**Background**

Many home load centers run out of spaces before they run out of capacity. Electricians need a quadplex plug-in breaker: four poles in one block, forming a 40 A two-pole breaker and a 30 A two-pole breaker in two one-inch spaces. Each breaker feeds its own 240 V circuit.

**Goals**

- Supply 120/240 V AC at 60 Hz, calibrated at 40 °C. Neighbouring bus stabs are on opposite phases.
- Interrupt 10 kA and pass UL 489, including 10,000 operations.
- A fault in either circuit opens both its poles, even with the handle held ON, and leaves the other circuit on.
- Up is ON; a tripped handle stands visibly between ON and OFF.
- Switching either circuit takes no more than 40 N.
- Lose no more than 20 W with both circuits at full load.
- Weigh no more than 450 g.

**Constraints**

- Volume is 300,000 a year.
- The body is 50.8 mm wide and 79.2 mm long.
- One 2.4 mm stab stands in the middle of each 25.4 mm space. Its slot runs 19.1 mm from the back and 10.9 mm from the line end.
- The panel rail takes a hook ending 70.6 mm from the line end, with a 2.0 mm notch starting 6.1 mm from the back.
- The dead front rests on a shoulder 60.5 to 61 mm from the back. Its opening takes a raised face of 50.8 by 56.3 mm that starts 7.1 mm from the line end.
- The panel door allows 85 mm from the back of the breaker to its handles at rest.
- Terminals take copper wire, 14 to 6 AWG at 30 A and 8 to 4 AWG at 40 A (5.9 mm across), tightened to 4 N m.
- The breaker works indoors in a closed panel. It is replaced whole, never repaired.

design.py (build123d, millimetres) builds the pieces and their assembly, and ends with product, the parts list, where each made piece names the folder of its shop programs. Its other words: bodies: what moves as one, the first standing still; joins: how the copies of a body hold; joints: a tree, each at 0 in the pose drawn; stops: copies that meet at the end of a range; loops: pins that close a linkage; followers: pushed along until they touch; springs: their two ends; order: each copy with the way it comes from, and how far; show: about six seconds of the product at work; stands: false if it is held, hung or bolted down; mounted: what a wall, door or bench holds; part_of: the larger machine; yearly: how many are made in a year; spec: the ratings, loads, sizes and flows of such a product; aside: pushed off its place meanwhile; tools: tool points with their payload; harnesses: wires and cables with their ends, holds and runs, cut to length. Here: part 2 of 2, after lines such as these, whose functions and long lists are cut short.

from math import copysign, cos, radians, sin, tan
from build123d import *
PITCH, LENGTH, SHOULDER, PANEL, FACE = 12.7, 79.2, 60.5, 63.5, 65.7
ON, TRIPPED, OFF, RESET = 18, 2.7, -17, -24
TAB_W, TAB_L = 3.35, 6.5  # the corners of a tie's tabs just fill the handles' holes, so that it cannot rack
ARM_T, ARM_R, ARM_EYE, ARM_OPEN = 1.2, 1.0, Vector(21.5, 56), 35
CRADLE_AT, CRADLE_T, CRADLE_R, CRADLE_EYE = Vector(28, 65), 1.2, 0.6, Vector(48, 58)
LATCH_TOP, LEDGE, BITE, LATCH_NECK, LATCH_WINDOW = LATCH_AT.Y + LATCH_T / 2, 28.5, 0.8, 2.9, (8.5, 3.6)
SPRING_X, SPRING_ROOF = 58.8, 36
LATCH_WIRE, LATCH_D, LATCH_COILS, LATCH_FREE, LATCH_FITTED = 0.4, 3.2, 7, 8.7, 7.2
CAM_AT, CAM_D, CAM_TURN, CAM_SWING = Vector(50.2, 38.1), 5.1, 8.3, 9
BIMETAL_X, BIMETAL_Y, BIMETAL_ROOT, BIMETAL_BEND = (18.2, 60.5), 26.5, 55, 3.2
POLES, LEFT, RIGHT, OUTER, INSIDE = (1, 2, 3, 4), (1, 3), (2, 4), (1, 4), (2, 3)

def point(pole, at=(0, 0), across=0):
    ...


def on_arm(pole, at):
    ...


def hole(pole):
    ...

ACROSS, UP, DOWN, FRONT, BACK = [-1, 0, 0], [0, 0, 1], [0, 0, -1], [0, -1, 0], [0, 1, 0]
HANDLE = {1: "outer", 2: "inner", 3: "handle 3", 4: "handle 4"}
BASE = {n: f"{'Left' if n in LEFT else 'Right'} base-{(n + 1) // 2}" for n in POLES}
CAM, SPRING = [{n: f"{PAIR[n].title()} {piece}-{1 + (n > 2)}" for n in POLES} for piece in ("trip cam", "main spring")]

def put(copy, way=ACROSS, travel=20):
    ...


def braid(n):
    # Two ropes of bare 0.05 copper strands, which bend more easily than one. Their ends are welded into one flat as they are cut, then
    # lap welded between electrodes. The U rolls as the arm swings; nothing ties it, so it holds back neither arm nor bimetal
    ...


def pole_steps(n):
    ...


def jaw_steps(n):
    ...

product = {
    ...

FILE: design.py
    "stops": [
        {"joint": "inner", "at": 0, "between": ["Handle-2", BASE[2]]}, {"joint": "inner", "at": RESET - ON, "between": ["Handle-2", BASE[2]]},
        {"joint": "outer", "at": ON - OFF, "between": ["Handle-1", BASE[1]]},
        *[{"joint": f"arm {n}", "at": 0, "between": [f"Contact-{n}", f"Contact-{n + 4}"]} for n in INSIDE],
    ],
    "loops": [{"between": [lead, HANDLE[n]], "at": point(n, hole(n)), "axis": ACROSS} for lead, n in (("inner", 3), ("tie", 4))],
    "harnesses": [braid(n) for n in POLES],
    "followers": [
        *[{"joint": f"latch {n}", "between": [f"Latch-{n}", CAM[n], f"Bimetal hook-{n}", BASE[n]], "toward": -1} for n in POLES],
        *[{"joint": f"cradle {n}", "between": [f"Cradle-{n}", f"Latch-{n}", CAM[n], BASE[n], f"Handle-{n}"], "toward": -1} for n in POLES],
        *[{"joint": f"arm {n}", "between": [f"Contact arm-{n}", f"Kicker pin-{n}", f"Contact-{n + 4}"], "toward": -1} for n in POLES],
    ],
    "springs": [
        *[{"copy": SPRING[n], "from": [f"arm {n}", point(n, on_arm(n, ARM_EYE))], "to": [f"cradle {n}", point(n, CRADLE_EYE)]} for n in POLES],
        *[{"copy": f"Latch spring-{n}", "from": [f"latch {n}", point(n, (SPRING_X, LATCH_TOP))],
           "to": ["case", point(n, (SPRING_X, LATCH_TOP + LATCH_FITTED))]} for n in POLES],
    ],
    "order": [
        *[step for n in POLES for step in pole_steps(n)], *jaw_steps(1), *jaw_steps(2),
        {"put": ["@pole 4"]}, put("@jaw 2"), put("Outer tie-1"), put("@pole 3", travel=45),
        {"put": ["Inner tie-1"], "path": [[-TAB_L, 0, 0], [0, -15 * cos(radians(ON)), 15 * sin(radians(ON))]], "aside": {"Outer tie-1": [-3.25, 0, 0]}},
        put("@pole 2", travel=30), put("@jaw 1"), put("Trip bar-1", travel=40), put("@pole 1"),
        {"put": ["Rivet-1", "Rivet-2"], "from": ACROSS, "travel": 55}, {"put": ["Rivet-3", "Rivet-4"], "from": [1, 0, 0], "travel": 55},
        {"put": ["Label-1"], "path": [[0, -0.5, 0], [0, 0, -16]]},
    ],
    "spec": {
        "volts": 240, "amps": 40, "hz": 60, "ka": 10, "watts_lost": 14, "grams": 360, "size": [4 * PITCH, None, LENGTH],
        "mates": [["Line jaw-1", "one-inch plug-in bus stab"], ["Line jaw-2", "one-inch plug-in bus stab"],
                  [BASE[4], "one-inch load center hook rail"], *[[f"Lug-{n}", "wire 14 to 4 AWG"] for n in POLES]],
        "swap": {"pull": FRONT, "grip": BASE[4], "live": False, "tools": True},  # it swings off the stabs about its hook
    },
    "show": [
        {"move": {"outer": ON - OFF, "tie": OFF - ON}, "seconds": 1},
        {"move": {"bimetal 3": BIMETAL_BEND}, "seconds": 1},
        {"move": {"inner trip": CAM_TURN}, "seconds": 0.3},
        {"move": {"inner": TRIPPED - ON, "bimetal 3": 0}, "seconds": 0.5},
        {"move": {"inner": RESET - ON}, "seconds": 1},
        {"move": {"inner trip": 0}, "seconds": 0.3},
        {"move": {"inner": 0}, "seconds": 1},
        {"move": {"outer": 0, "tie": 0}, "seconds": 1},
    ],
}
